# Toy planetary rover with wired hand control

**Who it is for**
- Children of six and up. Parents order from our web shop, so broken or dead arrivals come straight back.
- A tracked rover with a clear dome over a crew of two, a turning radar, bright metal-looking trim, and a hand control on a cable.
- 50,000 a year, delivered built. The customer fits only the battery.

**Play**
- Each track runs forward and backward on its own command. The rover turns on the spot on carpet.
- Speed: 0.1 to 0.2 m/s.
- The radar makes 10 to 20 turns a minute whenever the rover drives.
- The belly clears things 8 mm high.
- A thumb needs no more than 5 N to drive.
- Two hours of driving on one flat 4.5 V battery, IEC 3R12 (67 x 62 x 22 mm).

**Size**
- Rover: within 320 x 180 x 210 mm, wherever the radar points.
- Hand control: within 210 x 80 x 40 mm.
- Whole set with battery: under 1 kg.
- Free cable: at least 1.2 m.

**Rough handling**
- A blocked track or a held radar does no damage.
- Children lean on the radar with 50 N, lift the rover by it, and pull the cable with 50 N.
- No combination of commands shorts the battery. A battery fitted the wrong way round does no harm.
- The packed toy survives drops from 0.8 m.
- Used indoors, with carpet fluff and hair.
- EN 71-1 and EN 62115. The battery is reached only with a tool, and opening it leaves no small piece loose.

**Making**
- We are a toy maker with our own moulding shop, toolroom and assembly lines. Suppliers cover stamping, turning, springs, wire goods, rubber, die casting, sheet cutting, plating, printing, thermoforming, harnesses and packaging.

The designer's answer:

## What carpet and children ask of it

I allow 550 g for the rover, or 5.4 N. Turning on the spot is the hardest drive case. With 120 mm of track on the floor, 143 mm between track centres and a friction of 1, each track must push 5.4 x 120 / 4 / 143 = 1.1 N. At a 17.5 mm radius that is 20 mN·m. With losses in band and wheels I allow 32 mN·m at each sprocket.

The abuse cases are a 50 N hand on the radar, a lift by the radar, a 50 N pull on the cable, and a track jammed while the thumb keeps pressing.

## The battery goes in the hand

The battery weighs 110 g. In the rover it would raise the turning torque to 32 x 660 / 550 = 38 mN·m, more than the drive below is rated for. It would also need six cores: two for supply and four for the motors. In the hand control it needs four, and it sets that case's width: 62 mm of battery in a case of 68.4 mm.

## Two motors, 60:1

Each track has a 260-size motor with a slow winding: at least 3,400 rpm at 1 mN·m, and at most 6,400 rpm unloaded on a fresh battery. The sprocket takes 11 track pitches of 10.06 mm, or 111 mm a turn. At 60:1 that gives 3,400 / 3,600 x 111 = 105 mm/s under load and never more than 6,400 / 3,600 x 111 = 197 mm/s. A winding for 5,000 rpm at 1 mN·m would probably run past 0.2 m/s on a smooth floor. I split the 60:1 into 10:30, 10:40 and 10:50 at module 0.5. At 60 % efficiency the sprocket gets 1 x 60 x 0.6 = 36 mN·m against the 32 needed.

The motors lie side by side along the hull, and a crown gear turns each drive through 90 degrees. Motors laid across the hull, back to back, would push the gear trains about 33 mm from the centre line. The output shafts' outer bushes stand 33 mm further out, and the tub's wall is already at 59 mm.

The motors' pinions are hobbed brass. The moulded gears alternate acetal and nylon, so unlike plastics run together. At 50 mN·m the last mesh carries 50 / 12.5 = 4 N on teeth 3 mm wide. With a form factor of 0.25 that is 4 / (3 x 0.5 x 0.25) = 11 MPa.

## A jammed track clicks

The last gear is loose on its shaft. A spring presses it onto the eight 45-degree dogs of a collar that is fast on the shaft. At a mean radius of 5.15 mm and a friction of 0.25, 4.6 N gives 4.6 x 5.15 x 1.67 = 40 mN·m before the dogs start to lift. I expect ratcheting near 50 and, on a fresh battery, motor stall from about 6,400 / 3,000 x 36 = 77. At 3 V the stall falls to 77 x 3 / 4.5 = 51. That window is narrow: on a tired battery the motor may stall before the clutch clicks.

The sprocket overhangs its outer bush by 26.5 mm. Two band pulls of 3 N and 2 N of drive give 8 x 26.5 = 212 N·mm. At the clip groove, 2.5 mm across, the stress is about 130 MPa. The sharp groove can double that to 260, past the 200 or so that cold-drawn C10 stands in a turning shaft. It needs a stronger steel and a life test. Under a knock the sprocket's hub leans on the tub's wall after 0.5 mm.

## A radar without its own motor

A third motor would add 27 g and a reduction of about 330:1. The right gear train already has a shaft at a twelfth of the motor's speed, 283 to 533 rpm, so a single-start worm and a 28-tooth wheel give 10 to 19 rpm. The price is that the radar stands still when only the left track runs.

The worm's lead angle is 4 degrees, so a hand cannot drive it backward. The head must slip instead. An 8 N spring presses it against a clip on the shaft, and it slips at about 7 mN·m.

A leaning hand sinks the head 3 mm until its column lands on a lip in the pedestal. The deck, ribbed underneath, then takes the hand. When the push comes through the dish, the shaft takes only the spring, about 11 N. With the shaft's end bare, a palm flat on top of the head would meet it after 0.5 mm of sinking, and the sunk head would leave the steel 2.5 mm proud under the palm. So a HIPS cap is cemented over it with 4 mm of air above the shaft: 3 mm for the sinking and 1 mm for the deck to bend. Once the cap is on, neither the radar nor the hull under it comes off. The pedestal's sleeve takes side knocks.

The dish sweeps a 61.5 mm radius. With its axis 143.5 mm behind the dome's centre, 9.5 mm stay free between the sweep and the dome's foot.

## Tracks that stay on

The track is a natural rubber ring, cured 455 mm long and stretched to 473 mm. Two rows of lugs straddle the wheels. I cure it round on a mandrel, from which it can be peeled. Idlers and road wheels are polyethylene and turn on fixed 3 mm steel axles, so they need no bearings. If two road wheels carry the leaning child, each takes 28 N at 11.7 mm from where the wall's hole supports the axle, or 28 x 11.7 / 2.65 = 124 MPa.

## Shells and trim

At 50,000 a year every shell is injection moulded. Hull, tub and control case are HIPS, 1.8 mm thick, which is tough and takes solvent cement. The tub needs side slides for the axle holes, and the hull one slide for the tail lenses. Dish, deck plate and ring are ABS because it plates well. Their cemented faces stay bare.

The dome is clear tinted polycarbonate. Polystyrene costs less, but its shards would cut. Cement would smear where everyone looks, so three hidden tabs snap it in. The gearbox case is acetal, and its 2 mm shafts run directly in greased walls. Only the output shafts need brass bushes.

## Four leaves that cannot short

Reversing switches with crossed wires would need more contacts. Instead each motor lead has one spring leaf. It rests up against a common minus bridge, and a button pushes it down onto a plus strip. The leaf has 1.25 mm of air to cross and cannot touch both. With both buttons of a pair pressed, the motor has plus at both ends and stands still. Released, it is shorted and brakes. A 0.9 A resettable fuse guards the supply. Nothing in the circuit minds polarity, so a reversed battery only reverses the driving.

A flat four-core cable weaves over three ribs under a screwed clamp at each end, to keep a pull off the solder and the plug.

## Building and opening it

Motors and shafts drop into open slots in the gearbox case, and the lid shuts them in. The tested gearbox goes into the tub over the laid cable. Axles, wheels and push nuts follow, then the trimmed hull on four screws, the radar and its cap, and the tracks last. One size of tapping screw serves throughout. The battery lid has a captive M3 screw in a brass insert.

## Check against the brief

**Size:** met. The rover takes 285 x 160 x 182 mm of 320 x 180 x 210 with the dish at its furthest sweep. The hand control takes 187 x 68 x 34 mm of 210 x 80 x 40.

**Mass:** met by estimate, at 770 g. The pieces may add up to nearer 870 g, which is also under 1 kg. To be weighed.

**Speed:** met only with a full 4.5 V at the motors, by their limits: at least 3,400 / 3,600 x 111 = 105 mm/s at rated load, and at most 6,400 / 3,600 x 111 = 197 mm/s on a smooth floor, where the motors are lightly loaded. At rated load it falls under 100 below 4.4 V, and 3 V gives 6,400 x 3 / 4.5 - 3,000 = 1,270 rpm, or 39 mm/s: a miss. Before release I need a motor that loses less speed under load, tested on a tired battery.

**Separate tracks:** met, two buttons to each motor. **Turning on carpet:** 36 against 32 mN·m is only 12 % in hand, and a rover of 550 x 36 / 32 = 620 g would use it up. If the extra 100 g lay in the rover, turning at a friction of 1 would take 38 mN·m, more than the motors are rated for. I have to add up the pieces' masses first: past 620 g the rover needs thinner shells, or a stronger motor and clutch spring. To be tested on deep carpet.

**Radar:** on a fresh battery at least 3,400 / 12 / 28 = 10 rpm at rated load, and at most 6,400 / 12 / 28 = 19 rpm. At 3 V that falls to 1,270 / 12 / 28 = 4 rpm, which the new motor must cure too. To be tested. "Whenever it drives" is missed when the left track runs alone. Curing that takes a third motor. Its place, its gears and a feed from either track's leaves have to be worked out, and the model has none of them. Before release I ask the buyer whether the radar may rest then.

**Belly:** met, 9 mm against 8.

**Thumb force:** about 3 N by estimate, to be tested.

**Battery life:** each motor draws under 0.22 A at 1 mN·m, so 2,000 mAh gives 2,000 / 440 = 4.5 h on paper. A zinc-carbon battery may give only half, or 2.3 h. Motors of 1.5 W would draw 0.67 A together and leave 2,000 / 670 / 2 = 1.5 h. To be tested.

**Cable:** met, about 1.3 m free against 1.2. The 50 N pull is to be tested.

**Shorting and reversed battery:** met: no leaf bridges the 1.25 mm, and no part minds polarity. **Battery access:** met: one screw, kept in the lid by its 3 mm thread behind a 2.45 mm hole.

**Jammed track and held radar:** both slip by design. The clutch's narrow window is to be tested on fresh and tired batteries. Stalled at 3 V, a motor turns 3 x 0.22 x 51 / 36 = 0.9 W into heat; whether its winding stands that has to be worked out.

**Leaning, lifting and carton drops:** to be tested, the drops once the carton, which isn't in the model yet, is designed. The radar stands 26 mm behind the last road wheels, so a hand that leans on it tips the rover back about 11 degrees, onto the tub's tail. The dome is the piece I trust least, even in polycarbonate.

**Fluff:** the tub and hull enclose the gears, but nothing is sealed. To be tested.

**EN 71-1 and EN 62115:** to be tested.

**Delivered built:** met.

design.py (build123d, millimetres) builds the pieces and their assembly, and ends with product, the parts list, where each made piece names the folder of its shop programs. Its other words: bodies: what moves as one, the first standing still; joins: how the copies of a body hold; joints: a tree, each at 0 in the pose drawn; flexible: thin and springy; stops: copies that meet at the end of a range; couples: gears, screws, belts and cables; rolls: how it runs on the floor; cables: drawn only; order: each copy with the way it comes from, and how far; show: about six seconds of the product at work; along: threaded on before the wire is fixed; bends: pressed aside as the other moves; yearly: how many are made in a year; spec: the ratings, loads, sizes and flows of such a product; aside: pushed off its place meanwhile; drives: what moves each axis. Part 1 of 3:

FILE: design.py
"""Intercosmos: a wire-controlled toy planetary rover on two tracks, with a turning radar.

The nose points to -x, the rover's left side to -y. Two motors drive one track each through 60:1;
a worm on the right gear train turns the radar. Battery and buttons are in the hand control.
"""

import functools
import math

from build123d import *


WALL = 1.8  # hull and tub
SHELL = 1.6  # smaller mouldings
DRAFT = 1
PEG_D, PEG_HOLE_D = 3, 3.1  # cemented pegs
BOSS_D, PILOT_D, CLEAR_D = 6, 2.3, 3.2  # for ST2.9 tapping screws

# Hull
SKIRT_Z, DECK_Z = 52, 72
NOSE_X, CORNER_X, TAIL_X = -136.5, -119.5, 113
HULL_HALF, HULL_CORNER_R, HULL_EDGE_R, HULL_DRAFT = 65, 7, 2.2, 3
LIP_OUT, LIP_H = 1.2, 2
CREASE_X, DECK_SLOPE = 18, 5  # ahead of the crease the deck falls toward the nose
DOME_X, DOME_R, DOME_H = -57.5, 72.5, 49
DOME_Z = DECK_Z - (CREASE_X - DOME_X) * math.tan(math.radians(DECK_SLOPE))
DRUM_R, RING_R, RING_H = 76.2, DOME_R + 0.35, 1.8
CABIN_R, CABIN_Z = 68.5, 58
HORN_FOOT = [(-128, 38), (-118.5, 63.8), (-92, 63.8)]
HORN_TIP, HORN_Z = (-117, 62.4), (56, 71)
HUMP_X, HUMP_SIZE, HUMP_DRAFT = -4.5, (19, 52, 14), 22
WELL_AT, WELL_D, WELL_FOOT_Z = (42, 55), 6, 62  # screw wells in the deck
NOSE_SCREW_AT, NOSE_BOSS_Z = (-103, 30), 46
LENS_Y, LENS_Z, LENS_D, LENS_H, LENS_PEG_D = 48, 63, 12, 4, 5
LENS_X = TAIL_X - 1.1
TAB_ANGLES, TAB_ARC, TAB_T, TAB_L, BARB, LATCH_PLAY = (0, 135, 225), 6, 1.1, 14, 0.75, 0.25  # the dome's snap tabs
CATCH_R = DOME_R + 0.15
DECK_RIB, DECK_RIB_AT = (1.3, 10), 12  # two each way under the pedestal
PANEL_AT, PANEL_SIZE, PANEL_SEAT = (84.5, 38), (47, 22, 1.2), 0.6
HATCH_X, HATCH_SIZE, HATCH_STEP, HATCH_PEG_Y = 34.5, (27, 101, 1.2), (21, 92, 1.4), 36
HATCH_SLOT_L = 4  # the deck plate's left peg stands in a hole, its right peg in a slot
DOOR_Y, DOOR_SIZE, HINGE_X, HINGE_YS, RIVET_PITCH = 29.5, (14.5, 23.5, 0.5), -7, (22.3, 24.9, 34.3, 36.9), 12.1

# Cockpit
COCKPIT_NOSE_X, COCKPIT_BOW_X, COCKPIT_TAIL_X, COCKPIT_HALF, COCKPIT_H = -119, -88, -17, 49, 5
COCKPIT_PEG_X, CREW_LUG_X, CREW_WALL = (-95, -40), -15, 1.3
COWL_X, COWL_FOOT, COWL_TOP, COWL_H = -65, (46, 43), (23, 40), 13.5
PIT_X, PIT_SIZE = -42.5, (40, 84)
SCREEN_X, SCREEN_SIZE, SCREEN_TOP = -75, (11, 17, 1.2), 16.5
DIAL_AT, DIAL_D = (-73.5, 27), 14
DESK, KNOB_X, KNOB_YS, KNOB_D = [(-83, -14), (-76, -35), (-70, -36), (-71, -14)], -68, (-19, -33), 2.4
CREW_AT, HELMET_R, HELMET_Z = (-39, 23), 7.8, 19
TORSO, PACK, ARM_Y, ARM = (19, 24, 13), (9, 18, 15), 13.5, (23, 5.8, 7)

# Turret
TURRET_X, TURRET_YAW = 86, -13
RING_D, RING_T, RING_RIBS = 40, 2.6, 24
PEDESTAL_D, PEDESTAL_H, PEDESTAL_FOOT_D = 32, 9, 30
HEAD_Z = 133  # the seam of the head, and the axis of dish and barrels
HEAD_L, HEAD_W, HEAD_UP, HEAD_DOWN = 25, 27.5, 15, 11
BARREL_X, BARREL_D, BARREL_Y = -0.5, 17.4, 31
TAIL_END, TAIL_W, TAIL_UP, TAIL_DOWN, TAIL_RIBS, TAIL_PITCH = 31.5, 18.5, 10, 5, 5, 3.8
GRILLE_RIBS, GRILLE_PITCH, GRILLE_OUT = 5, 6, 1.8
CUP_D, CUP_H, CUP_BORE, CUP_DEPTH = 12.5, 3, 8.4, 3  # its wall keeps the radar's top clip from sliding off
COLUMN_D, COLUMN_DRAFT = 18, 0.5
COLUMN_Z, COLUMN_BORE = 66, 14  # the column runs in the pedestal's sleeve, which takes knocks on the radar
RADAR_SINK = 3  # a hand pushes the radar down so far against its spring, onto the sleeve's lip
CAP_SPARE = 1  # air left between the radar's cap and the shaft's end when the radar has sunk
SLEEVE_D, SLEEVE_PLAY, SLEEVE_LIP_Z = 20.3, 0.4, COLUMN_Z - RADAR_SINK
HEAD_PIN_Y, BULKHEAD_X, SPIGOT_D, SPIGOT_L = 22, -3.9, 12, 11.3
DISH_R, DISH_DEPTH, DISH_T, DISH_RIBS, DISH_RIB_W = 48.5, 19.5, 2.7, 36, 1.3
DISH_HUB_R, DISH_RING_R, DISH_RIM_W, DISH_NECK, NECK_D = 14, 31, 1.8, 1.5, 14.6

# Running gear
SPROCKET_X, IDLER_X, END_Z, END_R = 89, -91, 30, 16.6
ROAD_XS, ROAD_Z, ROAD_R = (-60, -24, 24, 60), 17, 13.7
TRACK_Y, TRACK_W, TRACK_T, CLEAT = 71.5, 17, 1.8, (2.6, 1.8, 1.5)  # cleat: root, tip, height
LUGS, LUG, LUG_W, SPROCKET_TEETH = 47, (4, 2.4, 3), 3.1, 11  # lug: root, tip, height
TRACK_STRETCH = 0.04  # the ring is cured 455 long and runs 473 long, at about 3 N
TRACK_GRIP = 0.7  # the stretched band is drawn so far into idler and sprocket
RIM_W, HUB_D, HUB_END_Y, WHEEL_PLAY = 9.6, 6.6, 61.3, 0.3  # rims, webs and hubs
AXLE_D, AXLE_L, AXLE_HOLE_D = 3, 159, 3.1
PUSH_NUT = (8, 0.25, 0.9)  # across, sheet, height; its four claws drop into a groove of the axle
PUSH_NUT_Y = TRACK_Y + RIM_W / 2 + WHEEL_PLAY
SPROCKET_HUB_D, SPROCKET_HOLE_D, SPROCKET_HUB_Y, SPROCKET_SEAT_Y = 7, 8, 47, 57

# Tub
TUB_HALF, TUB_Z, TUB_NOSE_X, TUB_TAIL_X, TUB_CORNER_R, FLANGE_T = 61, 9, -116, 110, 6, 1.6
GLACIS = (-82, 38)  # where the sloping bow leaves the floor, and its height at the nose
FLOOR_Z = TUB_Z + WALL
NICHE_W = 9
GROMMET_Z, GROMMET_D, GROMMET_BORE = 20, 11, 6  # the cable's plug passes the hole before the grommet goes in
CORE_D = 1.2
CLAMP_X, CLAMP_SIZE, CLAMP_H, CLAMP_SCREW_Y = -42, (13, 19, 2), 8.5, 6
CLAMP_PITCH, CLAMP_DIP, CLAMP_SQUEEZE, TONGUE_R = 5, 2, 0.3, 3  # the cable weaves over three ribs and is pinched on each

# Gearbox: 10:30 crown, 10:40 and 10:50 make 60:1; the worm turns the turret at 1:28 of the second shaft
MODULE, PRESSURE_ANGLE, SHIFT, MESH_PLAY, WORM_PLAY = 0.5, 20, 0.3, 0.05, 0.1
PINION_N, CROWN_N, SPUR_N, OUTPUT_N, WORM_WHEEL_N = 10, 30, 40, 50, 28
PINION_TIP_R, PINION_L = 3.05, 4
WORM_D, WORM_L, WORM_HUB_D, WORM_HUB_L = 7, 8, 4.6, 4.4
CROWN_R, CROWN_TIP, CROWN_ROOT = (7.3, 8.5), 2.2, 3.4  # tip and root from the motor's axis
CROWN_TOOTH = ((1, 0.4), (1.55, 0.27))  # root and tip width, at the inner and the outer end
GEAR_Y, GAP, REACH = 10.8, 17.6, 33.2  # stations count outward from the inner wall, to the outer wall and to the outrigger's end
MOTOR_AT, COLLAR_AT, OUTPUT_AT, SPUR_AT, CROWN_AT, SPRING_AT, CLIP_AT = 5.2, 1.05, (6.2, 9.2), (5.2, 10.6, 13.1), (10, 14), 10.2, 31.4
CROWN_HUB_AT = (0.35, GAP - 0.06)  # the crown has its true depth of mesh where the tooth force holds it, against the outer wall
SPUR_HUB_AT = (0.15, GAP - 0.5)  # the nylon hub has room to swell; the inner wall keeps the wheel off the crown
SPUR_GATE_R, SPUR_POCKET = 1.6, (1.8, 0.6)  # a pocket in the hub's outer end keeps the gate's stub off the wall: width, depth
SECOND_X = TURRET_X - (WORM_WHEEL_N * MODULE + WORM_D) / 2 - WORM_PLAY
SECOND_Z = END_Z + math.sqrt(((PINION_N + OUTPUT_N) * MODULE / 2 + MESH_PLAY) ** 2 - (SPROCKET_X - SECOND_X) ** 2)
CROWN_X = SECOND_X - (PINION_N + SPUR_N) * MODULE / 2 - MESH_PLAY
MOTOR_X, MOTOR_Y, MOTOR_Z = CROWN_X - 15.5, GEAR_Y + MOTOR_AT, SECOND_Z
MOTOR_D, MOTOR_L, MOTOR_BOSS_D, MOTOR_TAIL_D, MOTOR_SHAFT_L = 23.8, 26.9, 6.15, 8, 9  # 260-size motor
TERMINAL_BLOCK, TAG_R, TAG_Y, TAG_L = (10, 9, 2), 8, 3.5, 4  # on its end cap: reach from the axis, width, height
SHAFT_D, SHAFT_PLAY, WORM_KNURL, GEAR_KNURL_L, KNURL = 2, 0.1, (0.8, 7.5), 9, 0.05
BUSH, BUSH_L, BUSH_FLANGE_T, BUSH_AT = (3.1, 5, 7), 2, 0.8, (0.1, REACH - 0.2)  # bore, seat, flange
BOX_WALL, BOX_FLOOR, BOX_DRAFT = 2, 1.8, 0.6
BOX_XS, OUTRIGGER_W = (-2, 104.8), 14
BOX_FOOT_Z, BOX_Z, BOX_TOP_Z = 21.6, SECOND_Z + (SHAFT_D + SHAFT_PLAY) / 2, 50.7  # case and lid meet just above the small shafts
EAR_XS, EAR_Y, EAR_W, EAR_T, PILOT_SPIGOT_D = (36, 100.3), 35, 9, 2.4, 5.2
DOWEL_XS, DOWEL_D, DOWEL_L = (27, 100.6), 2, 3
VENT, VENT_XS = (2.4, 14), (26, 31, 36, 41)
SOCKET, PLUG, PLUG_PITCH, PLUG_DEPTH, PLUG_GRIP = (13, 12.4, 7.2), (7, 9.8, 4.5), 2, 5, 0.04
SHAFT_FLANGE = (5, 1)  # headed on output and turret shafts; collar and worm wheel are pressed up to it
COLLAR_D, COLLAR_T, DOGS, DOG, DOG_R = 12, 1.8, 8, (1.9, 0.5, 0.7), (4.6, 5.7)
SPRING_D, SPRING_WIRE, SPRING_COILS, SPRING_FREE = 5, 0.5, 14, 30  # 4.6 to 5 N: the dogs start to lift at 40 mN m and ratchet at 50
WASHER_T = 0.5
SPRING_L = CLIP_AT - WASHER_T - SPRING_AT
CLIP_GROOVE_D, CLIP_GROOVE_W, CLIP_T = 2.5, 0.75, 0.6  # E-clip 2.5, GOST 11648
OUTPUT_Y = GEAR_Y - BOX_WALL
WORM_WHEEL_W, WORM_WHEEL_FOOT_Z = 3, 32.2
RADAR_SPRING_D, RADAR_SPRING_WIRE, RADAR_SPRING_COILS, RADAR_SPRING_FREE, RADAR_SPRING_L = 5.4, 0.6, 12, 22, 14  # 8 N: the head slips at 7 mN m
CUP_Z, RADAR_SPRING_Z = HEAD_Z + HEAD_UP + CUP_H - CUP_DEPTH, HEAD_Z - HEAD_DOWN - RADAR_SPRING_L
TURRET_CLIP_ZS = (RADAR_SPRING_Z - WASHER_T - CLIP_T, CUP_Z + WASHER_T)
TURRET_SHAFT_Z, TURRET_FLANGE_Z, TURRET_TOP_Z = 28.2, SECOND_Z + WORM_WHEEL_W / 2, 150.5
TURRET_STOP_Z = TURRET_FLANGE_Z + SHAFT_FLANGE[1] + 0.4

# Hand control
CONTROL_AT = (-135, -216)
CASE_L, CASE_W, CASE_H, CASE_R, COVER_T = 186, 68.4, 24.5, 7, 1.8
BATTERY, BATTERY_X = (67, 62, 22), -46  # IEC 3R12
BATTERY_STRIPS = ((-27, -3), (21, 5))  # root and tip of its long minus and its short plus strip, across its width
CONTACT_X = BATTERY_X + BATTERY[0] / 2 + 1.6  # the brass faces that the strips press on
CONTACT_Y, CONTACT_FACE, CONTACT_FOOT, CONTACT_BEND_R, CONTACT_RIVET_PITCH = 13, (22, 12.5), (10, 16), 1, 9
PARTITION_X, STOP_H, SEAM_X = -9, 20, -7
LID_SCREW_X, LID_SCREW, LID_TUBE_L, INSERT = -84.4, (10, 2.2, 4.5), 4.8, (4, 4)  # M3 screw: length, waist, thread; insert: across, long
COVER_SCREW_XS, COVER_SCREW_Y = (8, 80), 27.4
SWITCH_X, BOARD_Z, BOARD_SIZE, BOARD_CORNER_R, BOARD_SCREW_AT, BOARD_POST_Y = 32.5, 16, (74, 48, 1.5), 3, 20, 12
BOARD_X, BOARD_TOP = PARTITION_X + BOARD_SIZE[0] / 2 - SWITCH_X, BOARD_Z + BOARD_SIZE[2]  # what lies on the plate counts from the switch's middle
CONTROL_CLAMP_X, CONTROL_GROMMET_Z = 77.5, 10
BUTTON_AT, BUTTON_W, BUTTON_H, BUTTON_TRAVEL, BUTTON_FLANGE = (9, 11), 11, 10, 1, (13.4, 1.6)
BUTTON_GUIDE, BUTTON_GAP, BUTTON_DRAFT = 5.4, 0.2, 0.6
BUTTON_PLAY = 0.6  # under the cover, so that an idle button never lifts its leaf off the yoke
BUTTON_Z = CASE_H - BUTTON_PLAY
LEAF_T, LEAF_W, LEAF_TIP_X, LEAF_ARM, LEAF_FOOT, LEAF_RIVET_Y = 0.25, 5, 1, 20.7, (6.5, 12), 3  # a button makes contact at about 3 N
LEAF_FINGER, LEAF_KNEE_W = 12, 10  # past the button the leaf widens evenly into its foot, and has no notch where it bends most
LEAF_RIVET_X, CONTACT_GAP, CONTACT_T, RIVET_D, RIVET_H = 27.5, 2, 0.5, 2, 1.2
YOKE_W, YOKE_HALF, YOKE_RIVET_Y, YOKE_END_Y = 7, 15, 20.3, 23.3
STRIP_SIZE, STRIP_EAR_W, STRIP_RIVET_X, FEED_RIVET_X = (7, 28), 6, 6.5, -37
FUSE_D, FUSE_PITCH, FUSE_DROP, FUSE_EYE_R = 7.4, CONTACT_Y - CONTACT_RIVET_PITCH / 2, 7.5, 1.25  # its leads are curled round two rivets' heads


# ---------------------------------------------------------------- features that many pieces share

BASE = (Align.CENTER, Align.CENTER, Align.MIN)
CUT = Mode.SUBTRACT


def tan(degrees):
    return math.tan(math.radians(degrees))


def both(x, y, z=0):
    """A place and its twin across the centre line."""
    return [(x, -y, z), (x, y, z)]


def spun(*outline, arc=360):
    """A body of revolution about z from (radius, z) corners."""
    with BuildPart() as body:
        with BuildSketch(Plane.XZ):
            Polygon(*outline, align=None)
        revolve(axis=Axis.Z, revolution_arc=arc)
    return body.part


def post(d, z0, z1, taper=DRAFT):
    """A round post or core pin that is d across at z0 and narrows toward z1."""
    return spun((0, z0), (d / 2, z0), (d / 2 - abs(z1 - z0) * tan(taper), z1), (0, z1))


def block(length, width, z0, z1, corner=0, edge=0, taper=DRAFT):
    """A block that has its size at z0 and narrows toward z1, where its edge may be rounded."""
    foot = Plane((0, 0, z0), x_dir=(1, 0, 0), z_dir=(0, 0, z1 - z0))
    with BuildPart() as body:
        with BuildSketch(foot):
            RectangleRounded(length, width, corner) if corner else Rectangle(length, width)
        extrude(amount=abs(z1 - z0))
        if taper:
            draft(body.faces() - body.faces().filter_by(Axis.Z), foot, taper)
        if edge:
            fillet(body.edges().group_by(Axis.Z)[-1 if z1 > z0 else 0], edge)
    return body.part


def bore(d, z0, z1, lead=0.3):
    """A through hole with a lead-in at each end."""
    return spun((0, z0), (d / 2 + lead, z0), (d / 2, z0 + lead), (d / 2, z1 - lead), (d / 2 + lead, z1), (0, z1))


def cored_bore(d, z0, z1, waist, lead=0.25, relief=0):
    """A long moulded hole: true for 2.8 each side of the waist, where the core pins meet, and relieved and drafted beyond."""
    low, high, r = max(waist - 2.8, z0 + 2 * lead), min(waist + 2.8, z1 - 2 * lead), d / 2 + relief
    r0, r1 = r + (low - z0 - lead) * tan(0.7), r + (z1 - lead - high) * tan(0.7)
    seat = [(r, low - relief), (d / 2, low), (d / 2, high), (r, high + relief)] if relief else [(r, low), (r, high)]
    return spun((0, z0), (r0 + lead, z0), (r0, z0 + lead), *seat, (r1, z1 - lead), (r1 + lead, z1), (0, z1))


def pilot_hole(mouth, floor):
    """The cored hole for a tapping screw."""
    return post(PILOT_D + 0.1, mouth, floor, 0.7)


def put(shape, *places, mode=Mode.ADD):
    """Adds a feature to the piece being built at each place, or cuts it."""
    with Locations(*(places or [(0, 0, 0)])):
        add(shape, mode=mode)


def ring_of(count, start=0):
    return [Rot(0, 0, start + 360 * k / count) for k in range(count)]


# ---------------------------------------------------------------- hull, dome and trim

def fore_deck(lift=0):
    """The sloping deck at the dome's centre."""
    return Plane((DOME_X, 0, DOME_Z + lift), x_dir=(1, 0, tan(DECK_SLOPE)), z_dir=(-tan(DECK_SLOPE), 0, 1))


def hull_plan(inset=0):
    """The hull's outline at the skirt, without the drum."""
    half = HULL_HALF - inset
    with BuildSketch(Plane.XY.offset(SKIRT_Z)) as plan:
        with BuildLine():
            Polyline((CORNER_X + inset * 0.65, -half), (TAIL_X - inset, -half), (TAIL_X - inset, half), (CORNER_X + inset * 0.65, half))
            ThreePointArc((CORNER_X + inset * 0.65, half), (NOSE_X + inset, 0), (CORNER_X + inset * 0.65, -half))
        make_face()
        fillet(plan.vertices(), HULL_CORNER_R - inset)
    return plan.sketch


def hull_rim(inset, height):
    """The whole outline, drum included, as a slab on the skirt's plane."""
    with BuildPart() as slab:
        extrude(hull_plan(inset), amount=height, dir=(0, 0, 1))
        with Locations((DOME_X, 0, SKIRT_Z)):
            Cylinder(DRUM_R - inset, height, align=BASE)
    return slab.part


@functools.cache
def hull_body(inset=0):
    """The hull as one solid; with an inset, the room inside it."""
    with BuildPart() as drum:
        put(post(2 * (DRUM_R - inset), SKIRT_Z, DECK_Z + 6, HULL_DRAFT), (DOME_X, 0))
        split(bisect_by=fore_deck(-inset if inset else RING_H), keep=Keep.BOTTOM)
        if not inset:
            fillet(drum.faces().sort_by(Axis.Z)[-1].edges(), 0.8)
    with BuildPart() as horn:
        for z, share in zip((HORN_Z[0], HORN_Z[0] + 7.5, HORN_Z[1] - 2.2 * inset), (1, 0.58, 0.13)):
            with BuildSketch(Plane.XY.offset(z)) as level:
                share *= 1 - 0.22 * inset
                tip = Vector(HORN_TIP) + Vector(0.9, -0.9) * inset
                Polygon(*[tip + (Vector(corner) - tip) * share for corner in HORN_FOOT[::-1]], align=None)
                fillet(level.vertices(), 3.2 * share)
        loft()
    with BuildPart() as body:
        extrude(hull_plan(inset), amount=DECK_Z - SKIRT_Z - inset, dir=(0, 0, 1), taper=HULL_DRAFT)
        split(bisect_by=fore_deck(-inset), keep=Keep.BOTTOM)
        tops = body.faces().filter_by(lambda face: face.normal_at().Z > 0.9)
        fillet([edge for face in tops for edge in face.edges() if abs(edge.center().X - CREASE_X) > 1], HULL_EDGE_R - inset)
        add([drum.part, horn.part, horn.part.mirror(Plane.XZ)])
    return body.part


def hump(inset=0):
    """The equipment locker behind the cockpit."""
    length, width, height = HUMP_SIZE
    grow = 2 * (WALL * tan(HUMP_DRAFT) - inset / math.cos(math.radians(HUMP_DRAFT)))
    return Pos(HUMP_X, 0) * block(length + grow, width + grow, CABIN_Z - WALL, CABIN_Z + height - inset, taper=HUMP_DRAFT)


def at_tabs(drop=0):
    """The places of the dome's tabs, on the sloping deck, about the dome's centre."""
    return [Pos(0, 0, DOME_R * math.cos(math.radians(a)) * tan(DECK_SLOPE) - drop) * Rot(0, 0, a) for a in TAB_ANGLES]


def sector(arc, *outline):
    return Rot(0, 0, -arc / 2) * spun(*outline, arc=arc)


def lens_seat():
    return spun((0, -2.5), (LENS_PEG_D / 2 + 0.05, -2.5), (LENS_PEG_D / 2 + 0.05, 0), (LENS_D / 2 + 0.1, 0), (LENS_D / 2 + 0.2, 4), (0, 4))


def make_hull():
    on_dome = Pos(DOME_X, 0, DOME_Z)
    with BuildPart() as seat:
        put(post(2 * RING_R + 0.5, DOME_Z + 12, DOME_Z - 7, 0.6), (DOME_X, 0))
        split(bisect_by=fore_deck(), keep=Keep.TOP)
    with BuildPart() as hull:
        add(hull_body())
        add(hull_rim(-LIP_OUT, LIP_H))
        add(hull_body(WALL), mode=CUT)
        # the sunken cabin floor, its locker, and the seat of the dome
        with BuildPart():
            put(post(2 * (CABIN_R + WALL), DECK_Z, CABIN_Z - WALL), (DOME_X, 0))
            split(bisect_by=fore_deck(-WALL / 2), keep=Keep.BOTTOM)
        add(seat.part, mode=CUT)
        put(post(2 * CABIN_R, DECK_Z + 2, CABIN_Z), (DOME_X, 0), mode=CUT)
        add(hump())
        add(hump(WALL), mode=CUT)
        # catches and slots for the dome's tabs
        put(sector(TAB_ARC + 2, (CATCH_R + 0.02, -1), (CATCH_R + 1.5, -1), (CATCH_R + 1.35, -TAB_L), (CATCH_R + 0.15, -TAB_L)),
            *[on_dome * at for at in at_tabs()])
        put(sector(TAB_ARC + 1, (DOME_R - 2, 0.6), (CATCH_R, 0.6), (CATCH_R, -2.6), (DOME_R - 2, -2.6)), *[on_dome * at for at in at_tabs()], mode=CUT)
        # screw wells in the deck; bosses under the nose
        put(post(WELL_D + 2 * 1.4, DECK_Z - 1, WELL_FOOT_Z), *both(*WELL_AT))
        put(post(WELL_D + 0.2, DECK_Z + 1, WELL_FOOT_Z + SHELL), *both(*WELL_AT), mode=CUT)
        put(post(CLEAR_D, WELL_FOOT_Z, DECK_Z, 0), *both(*WELL_AT), mode=CUT)
        put(post(BOSS_D + 0.4, CABIN_Z - 1, NOSE_BOSS_Z), *both(*NOSE_SCREW_AT))
        put(pilot_hole(NOSE_BOSS_Z, CABIN_Z - 1.3), *both(*NOSE_SCREW_AT), mode=CUT)
        # ribs from the cabin's wall to the tail and from side to side
        thickness, depth = DECK_RIB
        front, rear, root = DOME_X + CABIN_R, TAIL_X - WALL + 0.1, DECK_Z - WALL + 0.1
        put(block(rear - front, thickness, root, root - depth, taper=0.5), *both((front + rear) / 2, DECK_RIB_AT))
        put(block(thickness, 2 * (HULL_HALF - WALL), root, root - depth, taper=0.5), *[(TURRET_X + way * DECK_RIB_AT, 0) for way in (-1, 1)])
        # seats of the panels and tail lenses, and holes for pegs and pedestal
        put(block(PANEL_SIZE[0] + 0.3, PANEL_SIZE[1] + 0.3, DECK_Z + 1, DECK_Z - PANEL_SEAT, 1), *both(*PANEL_AT), mode=CUT)
        put(lens_seat(), *[Pos(at) * Rot(0, 90, 0) for at in both(LENS_X, LENS_Y, LENS_Z)], mode=CUT)
        put(post(PEG_HOLE_D, -3, 1, 0), (HATCH_X, -HATCH_PEG_Y, DECK_Z), *[(x, 0, CABIN_Z) for x in COCKPIT_PEG_X], mode=CUT)
        with BuildSketch(Plane.XY.offset(DECK_Z)):
            with Locations((HATCH_X, HATCH_PEG_Y)):
                SlotOverall(HATCH_SLOT_L, PEG_HOLE_D, rotation=90)
        extrude(amount=-WALL, mode=CUT)
        put(post(SLEEVE_D + 0.15, -3, 1, 0), (TURRET_X, 0, DECK_Z), mode=CUT)
    return hull.part


def dome_ball(inset=0):
    """The sphere that the dome is part of, about the centre of its seat."""
    radius = (DOME_R**2 + DOME_H**2) / (2 * DOME_H)
    with BuildPart() as ball:
        with Locations(Rot(0, -DECK_SLOPE, 0) * Pos(0, 0, DOME_H - radius)):
            Sphere(radius - inset, rotation=(0, 0, 60))
    return ball.part


def tab(*outline):
    """A piece of a ring that narrows downward, as the dome's tabs do."""
    with BuildPart() as piece:
        add(sector(2 * TAB_ARC, *outline))
        put(block(DOME_R / 4, DOME_R * math.radians(TAB_ARC), 1, -2 * TAB_L), (DOME_R, 0), mode=Mode.INTERSECT)
    return piece.part


def make_dome():
    outer, inner = DOME_R + 0.05, DOME_R + 0.05 - TAB_T
    with BuildPart() as dome:
        add(dome_ball())
        add(dome_ball(SHELL), mode=CUT)
        split(bisect_by=Plane(Rot(0, -DECK_SLOPE, 0)), keep=Keep.TOP)
        # a pad for the gate, hidden by the hull's ring, and three long, tapered tabs with barbs, which bend by 0.5 %
        put(block(4.6, 1.2, 0, 1.3), Rot(0, -DECK_SLOPE, 0) * Pos(0, DOME_R - 0.6))
        catch = -TAB_L - LATCH_PLAY
        put(tab((inner - 0.3, 0.5), (outer - 0.15, 0.5), (outer, catch), (outer + BARB, catch), (outer + BARB, catch - 0.4),
                (outer - 0.3, catch - 2.6), (inner + 0.1, catch - 2.6)), *at_tabs())
    return dome.part


def make_deck_plate():
    length, width, flange = HATCH_SIZE
    top = flange + HATCH_STEP[2]
    rows = [(side * RIVET_PITCH, k * RIVET_PITCH, flange) for side in (-1, 1) for k in range(-4, 5)]
    with BuildPart() as plate:
        add(block(length, width, 0, flange, 1, taper=2))
        add(block(*HATCH_STEP[:2], flange, top, 0.8, taper=10))
        add(block(HATCH_STEP[0] - 2.4, HATCH_STEP[1] - 2.4, 0, top - flange, taper=10), mode=CUT)
        # two doors with hinges and handles, and rivet heads round the flange
        put(block(*DOOR_SIZE[:2], top, top + DOOR_SIZE[2], taper=10), *both(0, DOOR_Y))
        put(block(4.4, 1.3, top, top + 1.2, taper=5), *[at for y in HINGE_YS for at in both(HINGE_X, y)])
        put(block(1.3, 6, top, top + 1.4, taper=5), *both(5.3, DOOR_Y))
        put(post(1.6, 0, 0.5, 30), *rows, *both(0, 4 * RIVET_PITCH, flange))
        put(post(PEG_D, top - flange, -2.5, 0), *both(0, HATCH_PEG_Y))
    return plate.part


def make_panel():
    with BuildPart() as panel:
        add(block(*PANEL_SIZE[:2], 0, PANEL_SIZE[2], 0.9, 0.3))
    return panel.part


def make_tail_lens():
    with BuildPart() as lens:
        add(post(LENS_D, 0, LENS_H, 2))
        fillet(lens.edges().group_by(Axis.Z)[-1], 1.5)
        add(post(LENS_PEG_D, 0, -2, 0))
        add(post(LENS_PEG_D - 2, -2, LENS_H - SHELL), mode=CUT)
        add(spun((LENS_PEG_D / 2, 0), (LENS_D / 2 - 1.4, 0), (LENS_D / 2 - 1.7, LENS_H - SHELL), (LENS_PEG_D / 2 + 0.1, LENS_H - SHELL)), mode=CUT)
    return lens.part


# ---------------------------------------------------------------- cockpit and crew

def cowl_plan(size, z, inset):
    with BuildSketch(Plane.XY.offset(z)) as plan:
        with BuildLine():
            bow = EllipticalCenterArc((COWL_X - inset, 0), size[0] - 3.5 * inset, size[1] - 1.3 * inset, start_angle=90, arc_size=180)
            Line(bow @ 0, bow @ 1)
        make_face()
    return plan.sketch


def pit(grow=0):
    """The well that the crew sit in."""
    return Pos(PIT_X, 0) * block(PIT_SIZE[0] + 2 * grow, PIT_SIZE[1] + 2 * grow, COCKPIT_H + 1, SHELL - grow, 3 + grow, taper=3)


def cockpit_body(inset=0):
    half = COCKPIT_HALF - inset
    with BuildPart() as body:
        with BuildSketch() as plan:
            with BuildLine():
                Polyline((COCKPIT_BOW_X, -half), (COCKPIT_TAIL_X - inset, -half), (COCKPIT_TAIL_X - inset, half), (COCKPIT_BOW_X, half))
                ThreePointArc((COCKPIT_BOW_X, half), (COCKPIT_NOSE_X + inset, 0), (COCKPIT_BOW_X, -half))
            make_face()
            fillet(plan.vertices().group_by(Axis.X)[0], 20)
        extrude(amount=COCKPIT_H - inset, taper=5)
        loft([cowl_plan(COWL_FOOT, COCKPIT_H - inset, inset), cowl_plan((COWL_TOP[0] + 2 * inset, COWL_TOP[1]), COWL_H - inset, inset * 1.1 + 0.3)], ruled=True)
        put(block(SCREEN_SIZE[0] + 4 - 2 * inset, SCREEN_SIZE[1] + 4 - 2 * inset, COWL_H - 2, SCREEN_TOP - inset * 1.3, taper=5), (SCREEN_X, 0))
    return body.part


def make_cockpit():
    with BuildPart() as cockpit:
        add(cockpit_body())
        add(cockpit_body(SHELL), mode=CUT)
        with BuildPart():
            add(pit(SHELL))
            split(bisect_by=Plane.XY.offset(COCKPIT_H - 0.5), keep=Keep.BOTTOM)
        add(pit(), mode=CUT)
        # console: the screen's seat, a desk with two knobs on the left, a dial and a key pad on the right, two levers between the crew
        put(block(SCREEN_SIZE[0] + 0.2, SCREEN_SIZE[1] + 0.2, SCREEN_TOP, SCREEN_TOP - 0.8, taper=0), (SCREEN_X, 0), mode=CUT)
        with BuildSketch(Plane.XY.offset(COWL_H)):
            Polygon(*DESK, align=None)
            with Locations((-76, 15)):
                Rectangle(11, 6)
        extrude(amount=0.8, taper=10)
        put(post(KNOB_D, 0, 1.2, 10), *[(KNOB_X, y, COWL_H) for y in KNOB_YS])
        put(spun((DIAL_D / 2 - 1.3, 0), (DIAL_D / 2, 0), (DIAL_D / 2 - 0.2, 1), (DIAL_D / 2 - 1.1, 1)), (*DIAL_AT, COWL_H))
        put(spun((1.8, 0), (3.2, 0), (3, 1.2), (2, 1.2)), (*DIAL_AT, COWL_H))
        put(block(7, 2.4, SHELL, 8, 1, taper=2), *both(-58, 4))
        # pegs into the cabin floor, and lugs that stand in the crew's hollow arms
        put(post(PEG_D + 0.3, COCKPIT_H + 4, 0), (COCKPIT_PEG_X[0], 0))
        put(post(PEG_D, 0, -2.5, 0), *[(x, 0) for x in COCKPIT_PEG_X])
        put(block(6, ARM[1] - 2 * CREW_WALL - 0.3, SHELL, SHELL + 1.6, 0.8, taper=5),
            *[at for side in (-1, 1) for at in both(CREW_AT[0] + CREW_LUG_X, CREW_AT[1] + side * ARM_Y)])
    return cockpit.part


def make_screen():
    with BuildPart() as screen:
        add(block(*SCREEN_SIZE[:2], 0, SCREEN_SIZE[2], 0.5))
    return screen.part


def crew_body(inset=0):
    with BuildPart() as body:
        add(block(TORSO[0] - 2 * inset, TORSO[1] - 2 * inset, 0, TORSO[2] - inset, 6 - inset, 3.5 - inset, taper=2))
        with BuildSketch(Plane.XZ):
            with BuildLine():
                crown = CenterArc((0, HELMET_Z), HELMET_R - inset, 2, 88)
                Polyline(crown @ 1, (0, 0), (HELMET_R + 0.5 - inset, 0), crown @ 0)
            make_face()
        revolve(axis=Axis.Z)
        put(block(PACK[0] + 4 - 2 * inset, PACK[1] - 2 * inset, 0, PACK[2] - inset, 2.5 - inset, 2 - inset, taper=2), (TORSO[0] / 2 - 1, 0))
        put(block(ARM[0] - 2 * inset, ARM[1] - 2 * inset, 0, ARM[2] - inset, 2.6 - inset, 1.9 - inset, taper=2), *both(2 - ARM[0] / 2, ARM_Y))
        put(block(9 - 2 * inset, 9 - 2 * inset, 0, TORSO[2] - 1.5 - inset, 3.4 - inset, 2.6 - inset, taper=2), *both(0, ARM_Y - 1))
    return body.part


def make_cosmonaut():
    """A seated bust in helmet and back pack, with its arms on the rests."""
    with BuildPart() as figure:
        add(crew_body())
        add(spun((HELMET_R - 1, TORSO[2] - 2), (HELMET_R + 0.8, TORSO[2] - 2), (HELMET_R + 0.7, TORSO[2] + 1.5), (HELMET_R - 1, TORSO[2] + 1.5)))
        add(crew_body(CREW_WALL), mode=CUT)
    return figure.part


# ---------------------------------------------------------------- radar

def make_bright_ring():
    inner, outer = PEDESTAL_FOOT_D / 2 + 0.1, RING_D / 2
    with BuildPart() as ring:
        add(spun((inner, 0), (outer, 0), (outer - 0.1, 1.2), (PEDESTAL_D / 2 + 0.8, RING_T - 0.4), (PEDESTAL_D / 2 + 0.3, RING_T), (inner, RING_T)))
        put(Pos(outer - 1.9, 0) * block(3, 1.6, 1, RING_T, taper=5), *ring_of(RING_RIBS))
    return ring.part


def sleeve_bore():
    """The radar's bearing in the pedestal: it follows the column's draft down to the lip."""
    top = COLUMN_D - 2 * (HEAD_Z - HEAD_DOWN - DECK_Z - PEDESTAL_H) * tan(COLUMN_DRAFT) + SLEEVE_PLAY
    return post(top, PEDESTAL_H, SLEEVE_LIP_Z - DECK_Z, COLUMN_DRAFT)


def make_pedestal():
    """The lip at the foot of its sleeve stops the column when a hand leans on the radar."""
    r, foot, sleeve, end = PEDESTAL_D / 2, PEDESTAL_FOOT_D / 2, SLEEVE_D / 2, SLEEVE_LIP_Z - DECK_Z - SHELL
    with BuildPart() as pedestal:
        add(spun((0, end), (sleeve - 0.5, end), (sleeve - 0.08, end + 0.5), (sleeve + 0.08, PEDESTAL_H - SHELL), (foot - 1.3, PEDESTAL_H - SHELL),
                 (foot - 1.1, 0), (foot - 0.05, 0), (foot, RING_T), (r, RING_T),
                 (r - 0.2, PEDESTAL_H + 0.6), (r - 0.8, PEDESTAL_H + 1.2), (r - 2, PEDESTAL_H + 1.2), (r - 2.6, PEDESTAL_H), (0, PEDESTAL_H)))
        add(sleeve_bore(), mode=CUT)
        chamfer(pedestal.edges().filter_by(GeomType.CIRCLE).filter_by_position(Axis.Z, PEDESTAL_H, PEDESTAL_H).sort_by(SortBy.RADIUS)[0], 0.3)
        add(post(COLUMN_BORE - 0.6, end, 0), mode=CUT)
    return pedestal.part


def head_body(way, inset=0):
    """The upper (way 1) or lower (way -1) half of the radar head as a solid; with an inset, the room in it."""
    height, tail = (HEAD_UP, TAIL_UP) if way > 0 else (HEAD_DOWN, TAIL_DOWN)
    r, reach = BARREL_D / 2 - inset, BARREL_Y - inset
    with BuildPart() as body:
        with Locations(Pos(BARREL_X, 0) * Rot(90, 0, 0)):
            add(spun((0, -reach), (r - 0.6, -reach + 0.3), (r, -reach + 0.9), (r, reach - 0.9), (r - 0.6, reach - 0.3), (0, reach)))
        split(bisect_by=Plane.XY, keep=Keep.TOP if way > 0 else Keep.BOTTOM)
        add(block(HEAD_L - 2 * inset, HEAD_W - 2 * inset, 0, way * (height - inset), 0 if inset else 1, 0 if inset else 0.6))
        put(block(TAIL_END - inset, TAIL_W - 2 * inset, 0, way * (tail - inset)), ((TAIL_END - inset) / 2, 0))
    return body.part


HEAD_FRONT = Pos(-HEAD_L / 2 - GRILLE_OUT, 0) * Rot(0, 90, 0)  # on the grille, looking into the head


def spigot_seat():
    return HEAD_FRONT * post(SPIGOT_D + 0.1, -0.3, SPIGOT_L + 0.2, 0.5)


def head_half(way):
    height = HEAD_UP if way > 0 else HEAD_DOWN
    with BuildPart() as half:
        put(post(NECK_D + 0.4, 0, GRILLE_OUT + 0.8, 0), HEAD_FRONT)
        split(bisect_by=Plane.XY, keep=Keep.TOP if way > 0 else Keep.BOTTOM)
        add(head_body(way))
        grille = [(-HEAD_L / 2 - GRILLE_OUT / 2 + 0.4, (k - (GRILLE_RIBS - 1) / 2) * GRILLE_PITCH) for k in range(GRILLE_RIBS)]
        put(block(GRILLE_OUT + 0.8, 2, 0, way * (height - 0.8)), *grille)
        add(head_body(way, SHELL), mode=CUT)
        # the dish's spigot lies in the front wall and in a bulkhead
        put(block(1.5, HEAD_W - 2, way * (height - 1), 0, taper=0.5), (BULKHEAD_X, 0))
        add(spigot_seat(), mode=CUT)
        put(post(4.2, way * (BARREL_D / 2 - 1), 0), *both(BARREL_X, HEAD_PIN_Y))
    return half.part


def make_head_top():
    floor = HEAD_UP + CUP_H - CUP_DEPTH
    with BuildPart() as top:
        add(head_half(1))
        ribs = [(TAIL_END - 1.5 - k * TAIL_PITCH, 0) for k in range(TAIL_RIBS)]
        put(block(2.4, TAIL_W - 0.8, TAIL_UP, TAIL_UP + 1.2, taper=15), *ribs)
        add(post(CUP_D, HEAD_UP, HEAD_UP + CUP_H, 5))
        add(post(CUP_BORE + 2 * SHELL, HEAD_UP - 1, floor - SHELL))
        add(post(CUP_BORE, HEAD_UP + CUP_H, floor), mode=CUT)
        add(post(AXLE_D + 0.2, 0, HEAD_UP, 0), mode=CUT)
        put(post(2.1, 0, 5.5, 0), *both(BARREL_X, HEAD_PIN_Y), mode=CUT)
    return top.part


def make_radar_cap():
    """It stands on the head, round the cup, and keeps hands off the shaft's end when the radar sinks."""
    room = TURRET_TOP_Z - HEAD_Z - HEAD_UP + RADAR_SINK + CAP_SPARE
    with BuildPart() as cap:
        add(post(CUP_D + 0.1 + 2 * SHELL, 0, room + SHELL, 5))
        fillet(cap.edges().group_by(Axis.Z)[-1], 1)
        add(post(CUP_D + 0.1, 0, room, 5), mode=CUT)
    return cap.part


def make_head_bottom():
    with BuildPart() as bottom:
        add(head_half(-1))
        put(spun((0, 0), (1, 0), (1, 2.2), (0.7, 2.6), (0, 2.6)), *both(BARREL_X, HEAD_PIN_Y))
        add(post(COLUMN_D, -HEAD_DOWN, COLUMN_Z - HEAD_Z, COLUMN_DRAFT))
        chamfer(bottom.edges().group_by(Axis.Z)[0], 0.4)
        add(post(COLUMN_BORE, COLUMN_Z - HEAD_Z, -HEAD_DOWN, COLUMN_DRAFT), mode=CUT)
        add(post(AXLE_D + 0.2, -HEAD_DOWN, 0, 0), mode=CUT)
    return bottom.part


def dish_bowl(lift=0):
    """All that lies inside the dish's back surface, moved forward by lift."""
    radius = (DISH_R**2 + DISH_DEPTH**2) / (2 * DISH_DEPTH)
    with BuildPart() as bowl:
        with Locations((0, 0, radius + lift)):
            Sphere(radius, rotation=(0, 0, 5))
    return bowl.part


def make_dish():
    """Open ribs between a hub, a ring and a rim. It looks along +z; its spigot points to -z."""
    with BuildPart() as dish:
        with BuildSketch(Plane.XY.offset(-1)):
            Circle(DISH_R - 0.5)
            Circle(DISH_R - DISH_RIM_W, mode=CUT)
            Circle(DISH_RING_R + 0.8)
            Circle(DISH_RING_R - 0.8, mode=CUT)
            Circle(DISH_HUB_R)
            with PolarLocations((DISH_R + DISH_HUB_R) / 2 - 1, DISH_RIBS):
                Rectangle(DISH_R - DISH_HUB_R, DISH_RIB_W)
        extrude(amount=DISH_DEPTH + 5)
        add(dish_bowl(), mode=Mode.INTERSECT)
        add(dish_bowl(DISH_T), mode=CUT)
        add(spun((DISH_R - DISH_RIM_W - 0.1, DISH_DEPTH - 0.7), (DISH_R + 0.2, DISH_DEPTH - 0.7), (DISH_R + 0.6, DISH_DEPTH + 0.6),
                 (DISH_R + 0.2, DISH_DEPTH + 2.3), (DISH_R - DISH_RIM_W + 0.4, DISH_DEPTH + 2.3)))
        add(post(NECK_D, 1, -DISH_NECK))
        add(post(SPIGOT_D, -DISH_NECK, -DISH_NECK - SPIGOT_L, 0.5))
        chamfer(dish.edges().group_by(Axis.Z)[0], 0.3)
        add(post(SPIGOT_D - 3, -DISH_NECK - SPIGOT_L, 0.5), mode=CUT)
    return dish.part


# ---------------------------------------------------------------- tub and running gear

AXLES = [(IDLER_X, END_Z), *[(x, ROAD_Z) for x in ROAD_XS]]


def track_loop(out=0, grip=TRACK_GRIP):
    """The line round the wheels, out from their rims, in the x-z plane seen as x-y. It starts on top of the sprocket."""
    wheels = [(Vector(x, END_Z), END_R - grip) for x in (SPROCKET_X, IDLER_X)] + [(Vector(x, ROAD_Z), ROAD_R) for x in (ROAD_XS[0], ROAD_XS[-1])]
    normals = []
    for (a, ra), (b, rb) in zip(wheels, wheels[1:] + wheels[:1]):
        normals.append((b - a).normalized().rotate(Axis.Z, -math.degrees(math.acos((ra - rb) / (b - a).length))))
    with BuildLine() as loop:
        for k, normal in enumerate(normals):
            (a, ra), (b, rb), following = wheels[k], wheels[(k + 1) % 4], normals[(k + 1) % 4]
            run = Line(a + normal * (ra + out), b + normal * (rb + out))
            TangentArc(run @ 1, b + following * (rb + out), tangent=run % 1)
    return Wire(loop.edges())


def track_band(loop, swell=1):
    """Band, cleats and lugs along loop(out), the line that runs so far out from the band's inside. Its width lies along z."""
    thickness, width = TRACK_T * swell, TRACK_W * swell
    middle = loop(thickness / 2)

    def teeth(count, size, way):
        root, tip, height = size
        corners = [(-root / 2, 0), (root / 2, 0), (root / 2, thickness / 2), (tip / 2, thickness / 2 + height), (-tip / 2, thickness / 2 + height),
                   (-root / 2, thickness / 2)]
        with BuildSketch() as row:
            with Locations([Plane(middle @ (k / count), x_dir=middle % (k / count) * way, z_dir=(0, 0, 1)) for k in range(count)]):
                Polygon(*corners, align=None)
        return row.sketch

    lugs = teeth(LUGS, LUG, 1)
    with BuildPart() as track:
        with BuildSketch(Plane.XY.offset(-width / 2)):
            add(Face(loop(thickness), [loop(0)]))
            add(teeth(2 * LUGS, CLEAT, -1))
        extrude(amount=width, dir=(0, 0, 1))
        extrude([face.moved(Pos(0, 0, z)) for z in (-width / 2, width / 2 - LUG_W) for face in lugs.faces()], amount=LUG_W, dir=(0, 0, 1))
    return track.part


TRACK_FREE_L = track_loop(TRACK_T / 2, 0).length / (1 + TRACK_STRETCH)
TRACK_SWELL = math.sqrt(1 + TRACK_STRETCH)


def ring_loop(out=0):
    return Wire.make_circle(TRACK_FREE_L / (2 * math.pi) - TRACK_T * TRACK_SWELL / 2 + out)


def track_ring():
    """The track as it is cured: a round ring, shorter than its way round the wheels, and a little thicker and wider."""
    return track_band(ring_loop, TRACK_SWELL)


def make_track():
    """The same ring as it runs, stretched over the wheels."""
    return track_band(track_loop)


def wheel_blank(radius, hub_d, hub_end):
    """Rim, web and hub about z; the hub reaches in to hub_end."""
    half, web, hub = RIM_W / 2, SHELL / 2, hub_d / 2
    return spun((0, hub_end), (hub - 0.2, hub_end), (hub, -web), (radius - 1.7, -web), (radius - 1.5, -half), (radius - 0.4, -half),
                (radius - 0.1, -half + 0.8), (radius, 0),
                (radius - 0.1, half - 0.8), (radius - 0.4, half), (radius - 1.5, half), (radius - 1.7, web), (hub, web), (hub - 0.1, half), (0, half))


def free_wheel(radius):
    with BuildPart() as wheel:
        add(wheel_blank(radius, HUB_D, HUB_END_Y - TRACK_Y))
        put(Pos(radius / 2 + 0.7, 0) * block(radius - 3.4, 1.2, 0, RIM_W / 2 - 1), *ring_of(6))
        add(cored_bore(AXLE_D + 0.2, HUB_END_Y - TRACK_Y, RIM_W / 2, 0), mode=CUT)
    return wheel.part


def make_road_wheel():
    return free_wheel(ROAD_R)


def make_idler():
    return free_wheel(END_R)


def make_sprocket():
    """The lugs drop between its paddles; its long hub is pressed on the output shaft, and leans on the tub's wall under a knock."""
    end, seat = SPROCKET_HUB_Y - TRACK_Y, SPROCKET_SEAT_Y - TRACK_Y
    with BuildPart() as sprocket:
        add(wheel_blank(END_R, SPROCKET_HUB_D + 2.4, HUB_END_Y - TRACK_Y))
        add(spun((0, end), (SPROCKET_HUB_D / 2 - 0.5, end), (SPROCKET_HUB_D / 2 - 0.2, end + 0.6), (SPROCKET_HUB_D / 2, HUB_END_Y - TRACK_Y),
                 (0, HUB_END_Y - TRACK_Y)))
        for way in (-1, 1):
            put(Pos(END_R - 2.4, 0) * block(4.4, 2.8, 0, way * (TRACK_W / 2 - 0.5), 0.6), *ring_of(SPROCKET_TEETH, 180 / SPROCKET_TEETH))
        add(spun((0, end), (AXLE_D / 2 + 0.4, end), (AXLE_D / 2 + 0.02, end + 0.6), (AXLE_D / 2 - 0.05, seat - 5), (AXLE_D / 2 - 0.05, seat), (0, seat)),
            mode=CUT)
        add(post(4.8, RIM_W / 2, seat + SHELL, 2), mode=CUT)
    return sprocket.part


def wire_piece(d, length):
    with BuildPart() as piece:
        Cylinder(d / 2, length, align=BASE)
        chamfer(piece.edges().filter_by(GeomType.CIRCLE), 0.3)
    return piece.part


def grooved_shaft(length, grooves, flange_at=None):
    with BuildPart() as shaft:
        add(wire_piece(AXLE_D, length))
        put(spun((CLIP_GROOVE_D / 2, 0), (AXLE_D, 0), (AXLE_D, CLIP_GROOVE_W), (CLIP_GROOVE_D / 2, CLIP_GROOVE_W)), *[(0, 0, z) for z in grooves], mode=CUT)
        if flange_at:
            add(post(SHAFT_FLANGE[0], flange_at, flange_at + SHAFT_FLANGE[1], 0))
    return shaft.part


AXLE_GROOVES = [AXLE_L / 2 + side * (PUSH_NUT_Y + PUSH_NUT[2] - CLIP_GROOVE_W / 2) - CLIP_GROOVE_W / 2 for side in (-1, 1)]


def make_axle():
    return grooved_shaft(AXLE_L, AXLE_GROOVES)


@functools.cache
def tub_body(inset=0):
    """The tub under its flange; with an inset, the room inside it."""
    slope = math.atan2(GLACIS[1] - TUB_Z, GLACIS[0] - TUB_NOSE_X)
    top = SKIRT_Z + (FLANGE_T if inset else 0)
    with BuildPart() as body:
        put(block(TUB_TAIL_X - TUB_NOSE_X - 2 * inset, 2 * (TUB_HALF - inset), top, TUB_Z + inset, TUB_CORNER_R - inset, 2.5 - inset),
            ((TUB_TAIL_X + TUB_NOSE_X) / 2, 0))
        split(bisect_by=Plane((GLACIS[0], 0, TUB_Z), z_dir=(math.sin(slope), 0, math.cos(slope))).offset(inset), keep=Keep.TOP)
        # a niche in each side carries a screw boss; two wells in the bow take the front screws
        put(block(NICHE_W + 2 * inset, 20, TUB_Z - 1, top, NICHE_W / 2 - 0.5 + inset), *both(WELL_AT[0], WELL_AT[1] + 5.5 - inset), mode=CUT)
        put(post(7.6 + 2 * inset, TUB_Z, NOSE_BOSS_Z - WALL + inset), *both(*NOSE_SCREW_AT), mode=CUT)
    return body.part


def across(x, z, y=0, side=1, angle=0):
    """A place on a cross shaft: the piece's z points to that side, its x at an angle from +x toward +z."""
    return Location(Plane((x, y, z), x_dir=(math.cos(math.radians(angle)), 0, math.sin(math.radians(angle))), z_dir=(0, side, 0)))


def cable_seat(floor):
    """Three ribs between two bosses, which keep the cable in line. The clamp comes down on the bosses."""
    top = floor + CLAMP_H
    rib = top - CORE_D + CLAMP_SQUEEZE
    with BuildPart() as seat:
        put(block(1.5, 9, floor, rib, edge=0.4), (-CLAMP_PITCH, 0), (CLAMP_PITCH, 0))
        add(block(1.5, 9, floor, rib - CLAMP_DIP, edge=0.4))
        put(post(BOSS_D + 0.4, floor, top), *both(0, CLAMP_SCREW_Y))
        put(pilot_hole(top, floor), *both(0, CLAMP_SCREW_Y), mode=CUT)
    return seat.part


def axle_hole():
    """From just inside the tub's side wall outward, with a lead-in in the wall."""
    r = AXLE_HOLE_D / 2
    return spun((0, TUB_HALF - 5.5), (r, TUB_HALF - 5.5), (r, TUB_HALF - 1.2), (r + 0.7, TUB_HALF - 0.2), (r + 0.7, TUB_HALF + 10), (0, TUB_HALF + 10))


EARS = [at for x in EAR_XS for at in both(x, EAR_Y)]

def make_tub():
    seat = BOX_Z - EAR_T
    with BuildPart() as tub:
        add(tub_body())
        add(hull_rim(WALL + 0.3, FLANGE_T))
        add(tub_body(WALL), mode=CUT)
        # pads behind the axle holes, and the holes of axles, sprocket hubs and grommet
        with BuildPart():
            for x, z in AXLES:
                put(block(6, 2.8, FLOOR_Z - 0.5, z + 3.2), *both(x, TUB_HALF - WALL - 1.2))
            add(tub_body(WALL / 2), mode=Mode.INTERSECT)
        put(axle_hole(), *[across(x, z, 0, side) for x, z in AXLES for side in (-1, 1)], mode=CUT)
        put(post(SPROCKET_HOLE_D, -TUB_HALF, TUB_HALF, 0), across(SPROCKET_X, END_Z), mode=CUT)
        put(post(GROMMET_D, -4, 0, 0), Pos(TUB_TAIL_X, 0, GROMMET_Z) * Rot(0, 90, 0), mode=CUT)
        # four bosses with spigots carry the gearbox; ribs tie the rear ones to the tail and take the tracks' pull
        put(post(BOSS_D + 2, FLOOR_Z, seat), *EARS)
        put(spun((0, seat), (PILOT_SPIGOT_D / 2, seat), (PILOT_SPIGOT_D / 2, BOX_Z - 0.5), (PILOT_SPIGOT_D / 2 - 0.4, BOX_Z - 0.1), (0, BOX_Z - 0.1)), *EARS)
        rear = TUB_TAIL_X - WALL + 0.2
        put(block(rear - EAR_XS[1], 1.4, FLOOR_Z, seat - 1, taper=0.5), *both((rear + EAR_XS[1]) / 2, EAR_Y))
        put(block(16, 1.4, FLOOR_Z, BOX_FOOT_Z, taper=0.5), *both(EAR_XS[0], EAR_Y))
        put(pilot_hole(BOX_Z, BOX_Z - 9), *EARS, mode=CUT)
        put(post(4.6, TUB_Z, BOX_Z - 10.5), *EARS, mode=CUT)
        put(cable_seat(FLOOR_Z), (CLAMP_X, 0))
        # the hull's four screws
        put(post(BOSS_D + 0.3, SKIRT_Z + FLANGE_T, WELL_FOOT_Z), *both(*WELL_AT))
        put(pilot_hole(WELL_FOOT_Z, SKIRT_Z), *both(*WELL_AT), mode=CUT)
        put(post(CLEAR_D, NOSE_BOSS_Z - WALL, NOSE_BOSS_Z, 0), *both(*NOSE_SCREW_AT), mode=CUT)
    return tub.part


def make_cable_clamp():
    """Its round tongue goes down between the bosses and bends the cable under the outer ribs."""
    with BuildPart() as clamp:
        with Locations(Pos(0, 0, TONGUE_R - CLAMP_DIP) * Rot(90, 0, 0)):
            Cylinder(TONGUE_R, 4 * CORE_D + 0.6)
        split(bisect_by=Plane.XY, keep=Keep.BOTTOM)
        add(block(*CLAMP_SIZE[:2], 0, CLAMP_SIZE[2], 2))
        add(block(2.6, 2.6, CLAMP_SIZE[2], 0, 0.8, taper=5), mode=CUT)
        put(post(CLEAR_D, 0, CLAMP_SIZE[2], 0), *both(0, CLAMP_SCREW_Y), mode=CUT)
    return clamp.part


# ---------------------------------------------------------------- gearbox

def gear_plan(teeth, shift, tip_r=None, thinner=0.04):
    """Involute teeth; the first stands on +x."""
    alpha, r = math.radians(PRESSURE_ANGLE), teeth * MODULE / 2
    base, root, tip = r * math.cos(alpha), r - (1.25 - shift) * MODULE, tip_r or r + (1 + shift) * MODULE

    def half(radius):
        roll = math.acos(min(1, base / radius))
        return math.degrees((MODULE * (math.pi / 2 + 2 * shift * math.tan(alpha)) - thinner) / (2 * r) + math.tan(alpha) - alpha - math.tan(roll) + roll)

    start = max(base, root)
    radii = ([root] if root < base else []) + [start + (tip - start) * k / 3 for k in range(4)]
    edges = []
    for k in range(teeth):
        angle, pitch = 360 * k / teeth, 360 / teeth
        rising = [Vector(radius, 0).rotate(Axis.Z, angle - half(radius)) for radius in radii]
        falling = [Vector(radius, 0).rotate(Axis.Z, angle + half(radius)) for radius in radii[::-1]]
        following = Vector(root, 0).rotate(Axis.Z, angle + pitch - half(root))
        edges += [Edge.make_spline(rising), Edge.make_line(rising[-1], falling[0]), Edge.make_spline(falling), Edge.make_line(falling[-1], following)]
    return Face(Wire(edges))


def toothed(plan, z0, z1):
    extrude(plan.moved(Pos(0, 0, z0)), amount=z1 - z0, dir=(0, 0, 1))


def pinion_plan(tip_r=None):
    return gear_plan(PINION_N, SHIFT, tip_r, 0.02)


def make_pinion():
    with BuildPart() as pinion:
        toothed(pinion_plan(PINION_TIP_R), 0, PINION_L)
        add(bore(SHAFT_D, 0, PINION_L + 1, 0.2), mode=CUT)
    return pinion.part


def make_crown_gear():
    face, (inner, outer) = MOTOR_AT + CROWN_ROOT, CROWN_HUB_AT
    with BuildPart() as tooth:
        for r, (root, tip) in zip(CROWN_R, CROWN_TOOTH):
            with BuildSketch(Plane.YZ.offset(r)):
                Polygon((-tip / 2, MOTOR_AT + CROWN_TIP), (tip / 2, MOTOR_AT + CROWN_TIP), (root / 2, face), (-root / 2, face), align=None)
        loft(ruled=True)
    with BuildPart() as crown:
        add(spun((0, inner), (1.9, inner), (2.1, face), (CROWN_R[1] + 0.2, face), (CROWN_R[1] + 0.2, CROWN_AT[0]), (2, CROWN_AT[0]), (2, CROWN_AT[1]),
                 (1.88, outer), (0, outer)))
        put(tooth.part, *ring_of(CROWN_N))
        toothed(pinion_plan(), *CROWN_AT)
        add(cored_bore(SHAFT_D - 0.08, inner, outer, CROWN_AT[0], 0.1, 0.1), mode=CUT)
    return crown.part


def make_spur_gear():
    start, middle, end = SPUR_AT
    inner, outer = SPUR_HUB_AT
    with BuildPart() as gear:
        toothed(gear_plan(SPUR_N, -SHIFT), middle, end)
        add(spun((2.1, end), (7.8, end), (7.7, end - 1), (2.1, end - 1)), mode=CUT)
        toothed(pinion_plan(), start, middle)
        add(spun((0, inner), (1.88, inner), (2, start), (2, end - 1), (2.15, end - 1), (2, outer), (0, outer)))
        add(cored_bore(SHAFT_D - 0.08, inner, outer, middle, 0.1, 0.1), mode=CUT)
        put(block(2 * SPUR_GATE_R, SPUR_POCKET[0], outer, outer - SPUR_POCKET[1]), (SPUR_GATE_R, 0), mode=CUT)
    return gear.part


def dog(grow=0):
    """One ridge of the clutch; its flanks lie at 45 degrees."""
    root, tip, height = DOG
    with BuildPart() as ridge:
        with BuildSketch(Plane.YZ.offset(DOG_R[0] - 3 * grow)):
            Polygon((-root / 2 - grow, 0), (root / 2 + grow, 0), (tip / 2, height + grow), (-tip / 2, height + grow), align=None)
        extrude(amount=DOG_R[1] - DOG_R[0] + 6 * grow)
    return Pos(0, 0, OUTPUT_AT[0]) * ridge.part


SHAFT_FLANGE_AT = OUTPUT_AT[0] - SHAFT_FLANGE[1] - 0.1
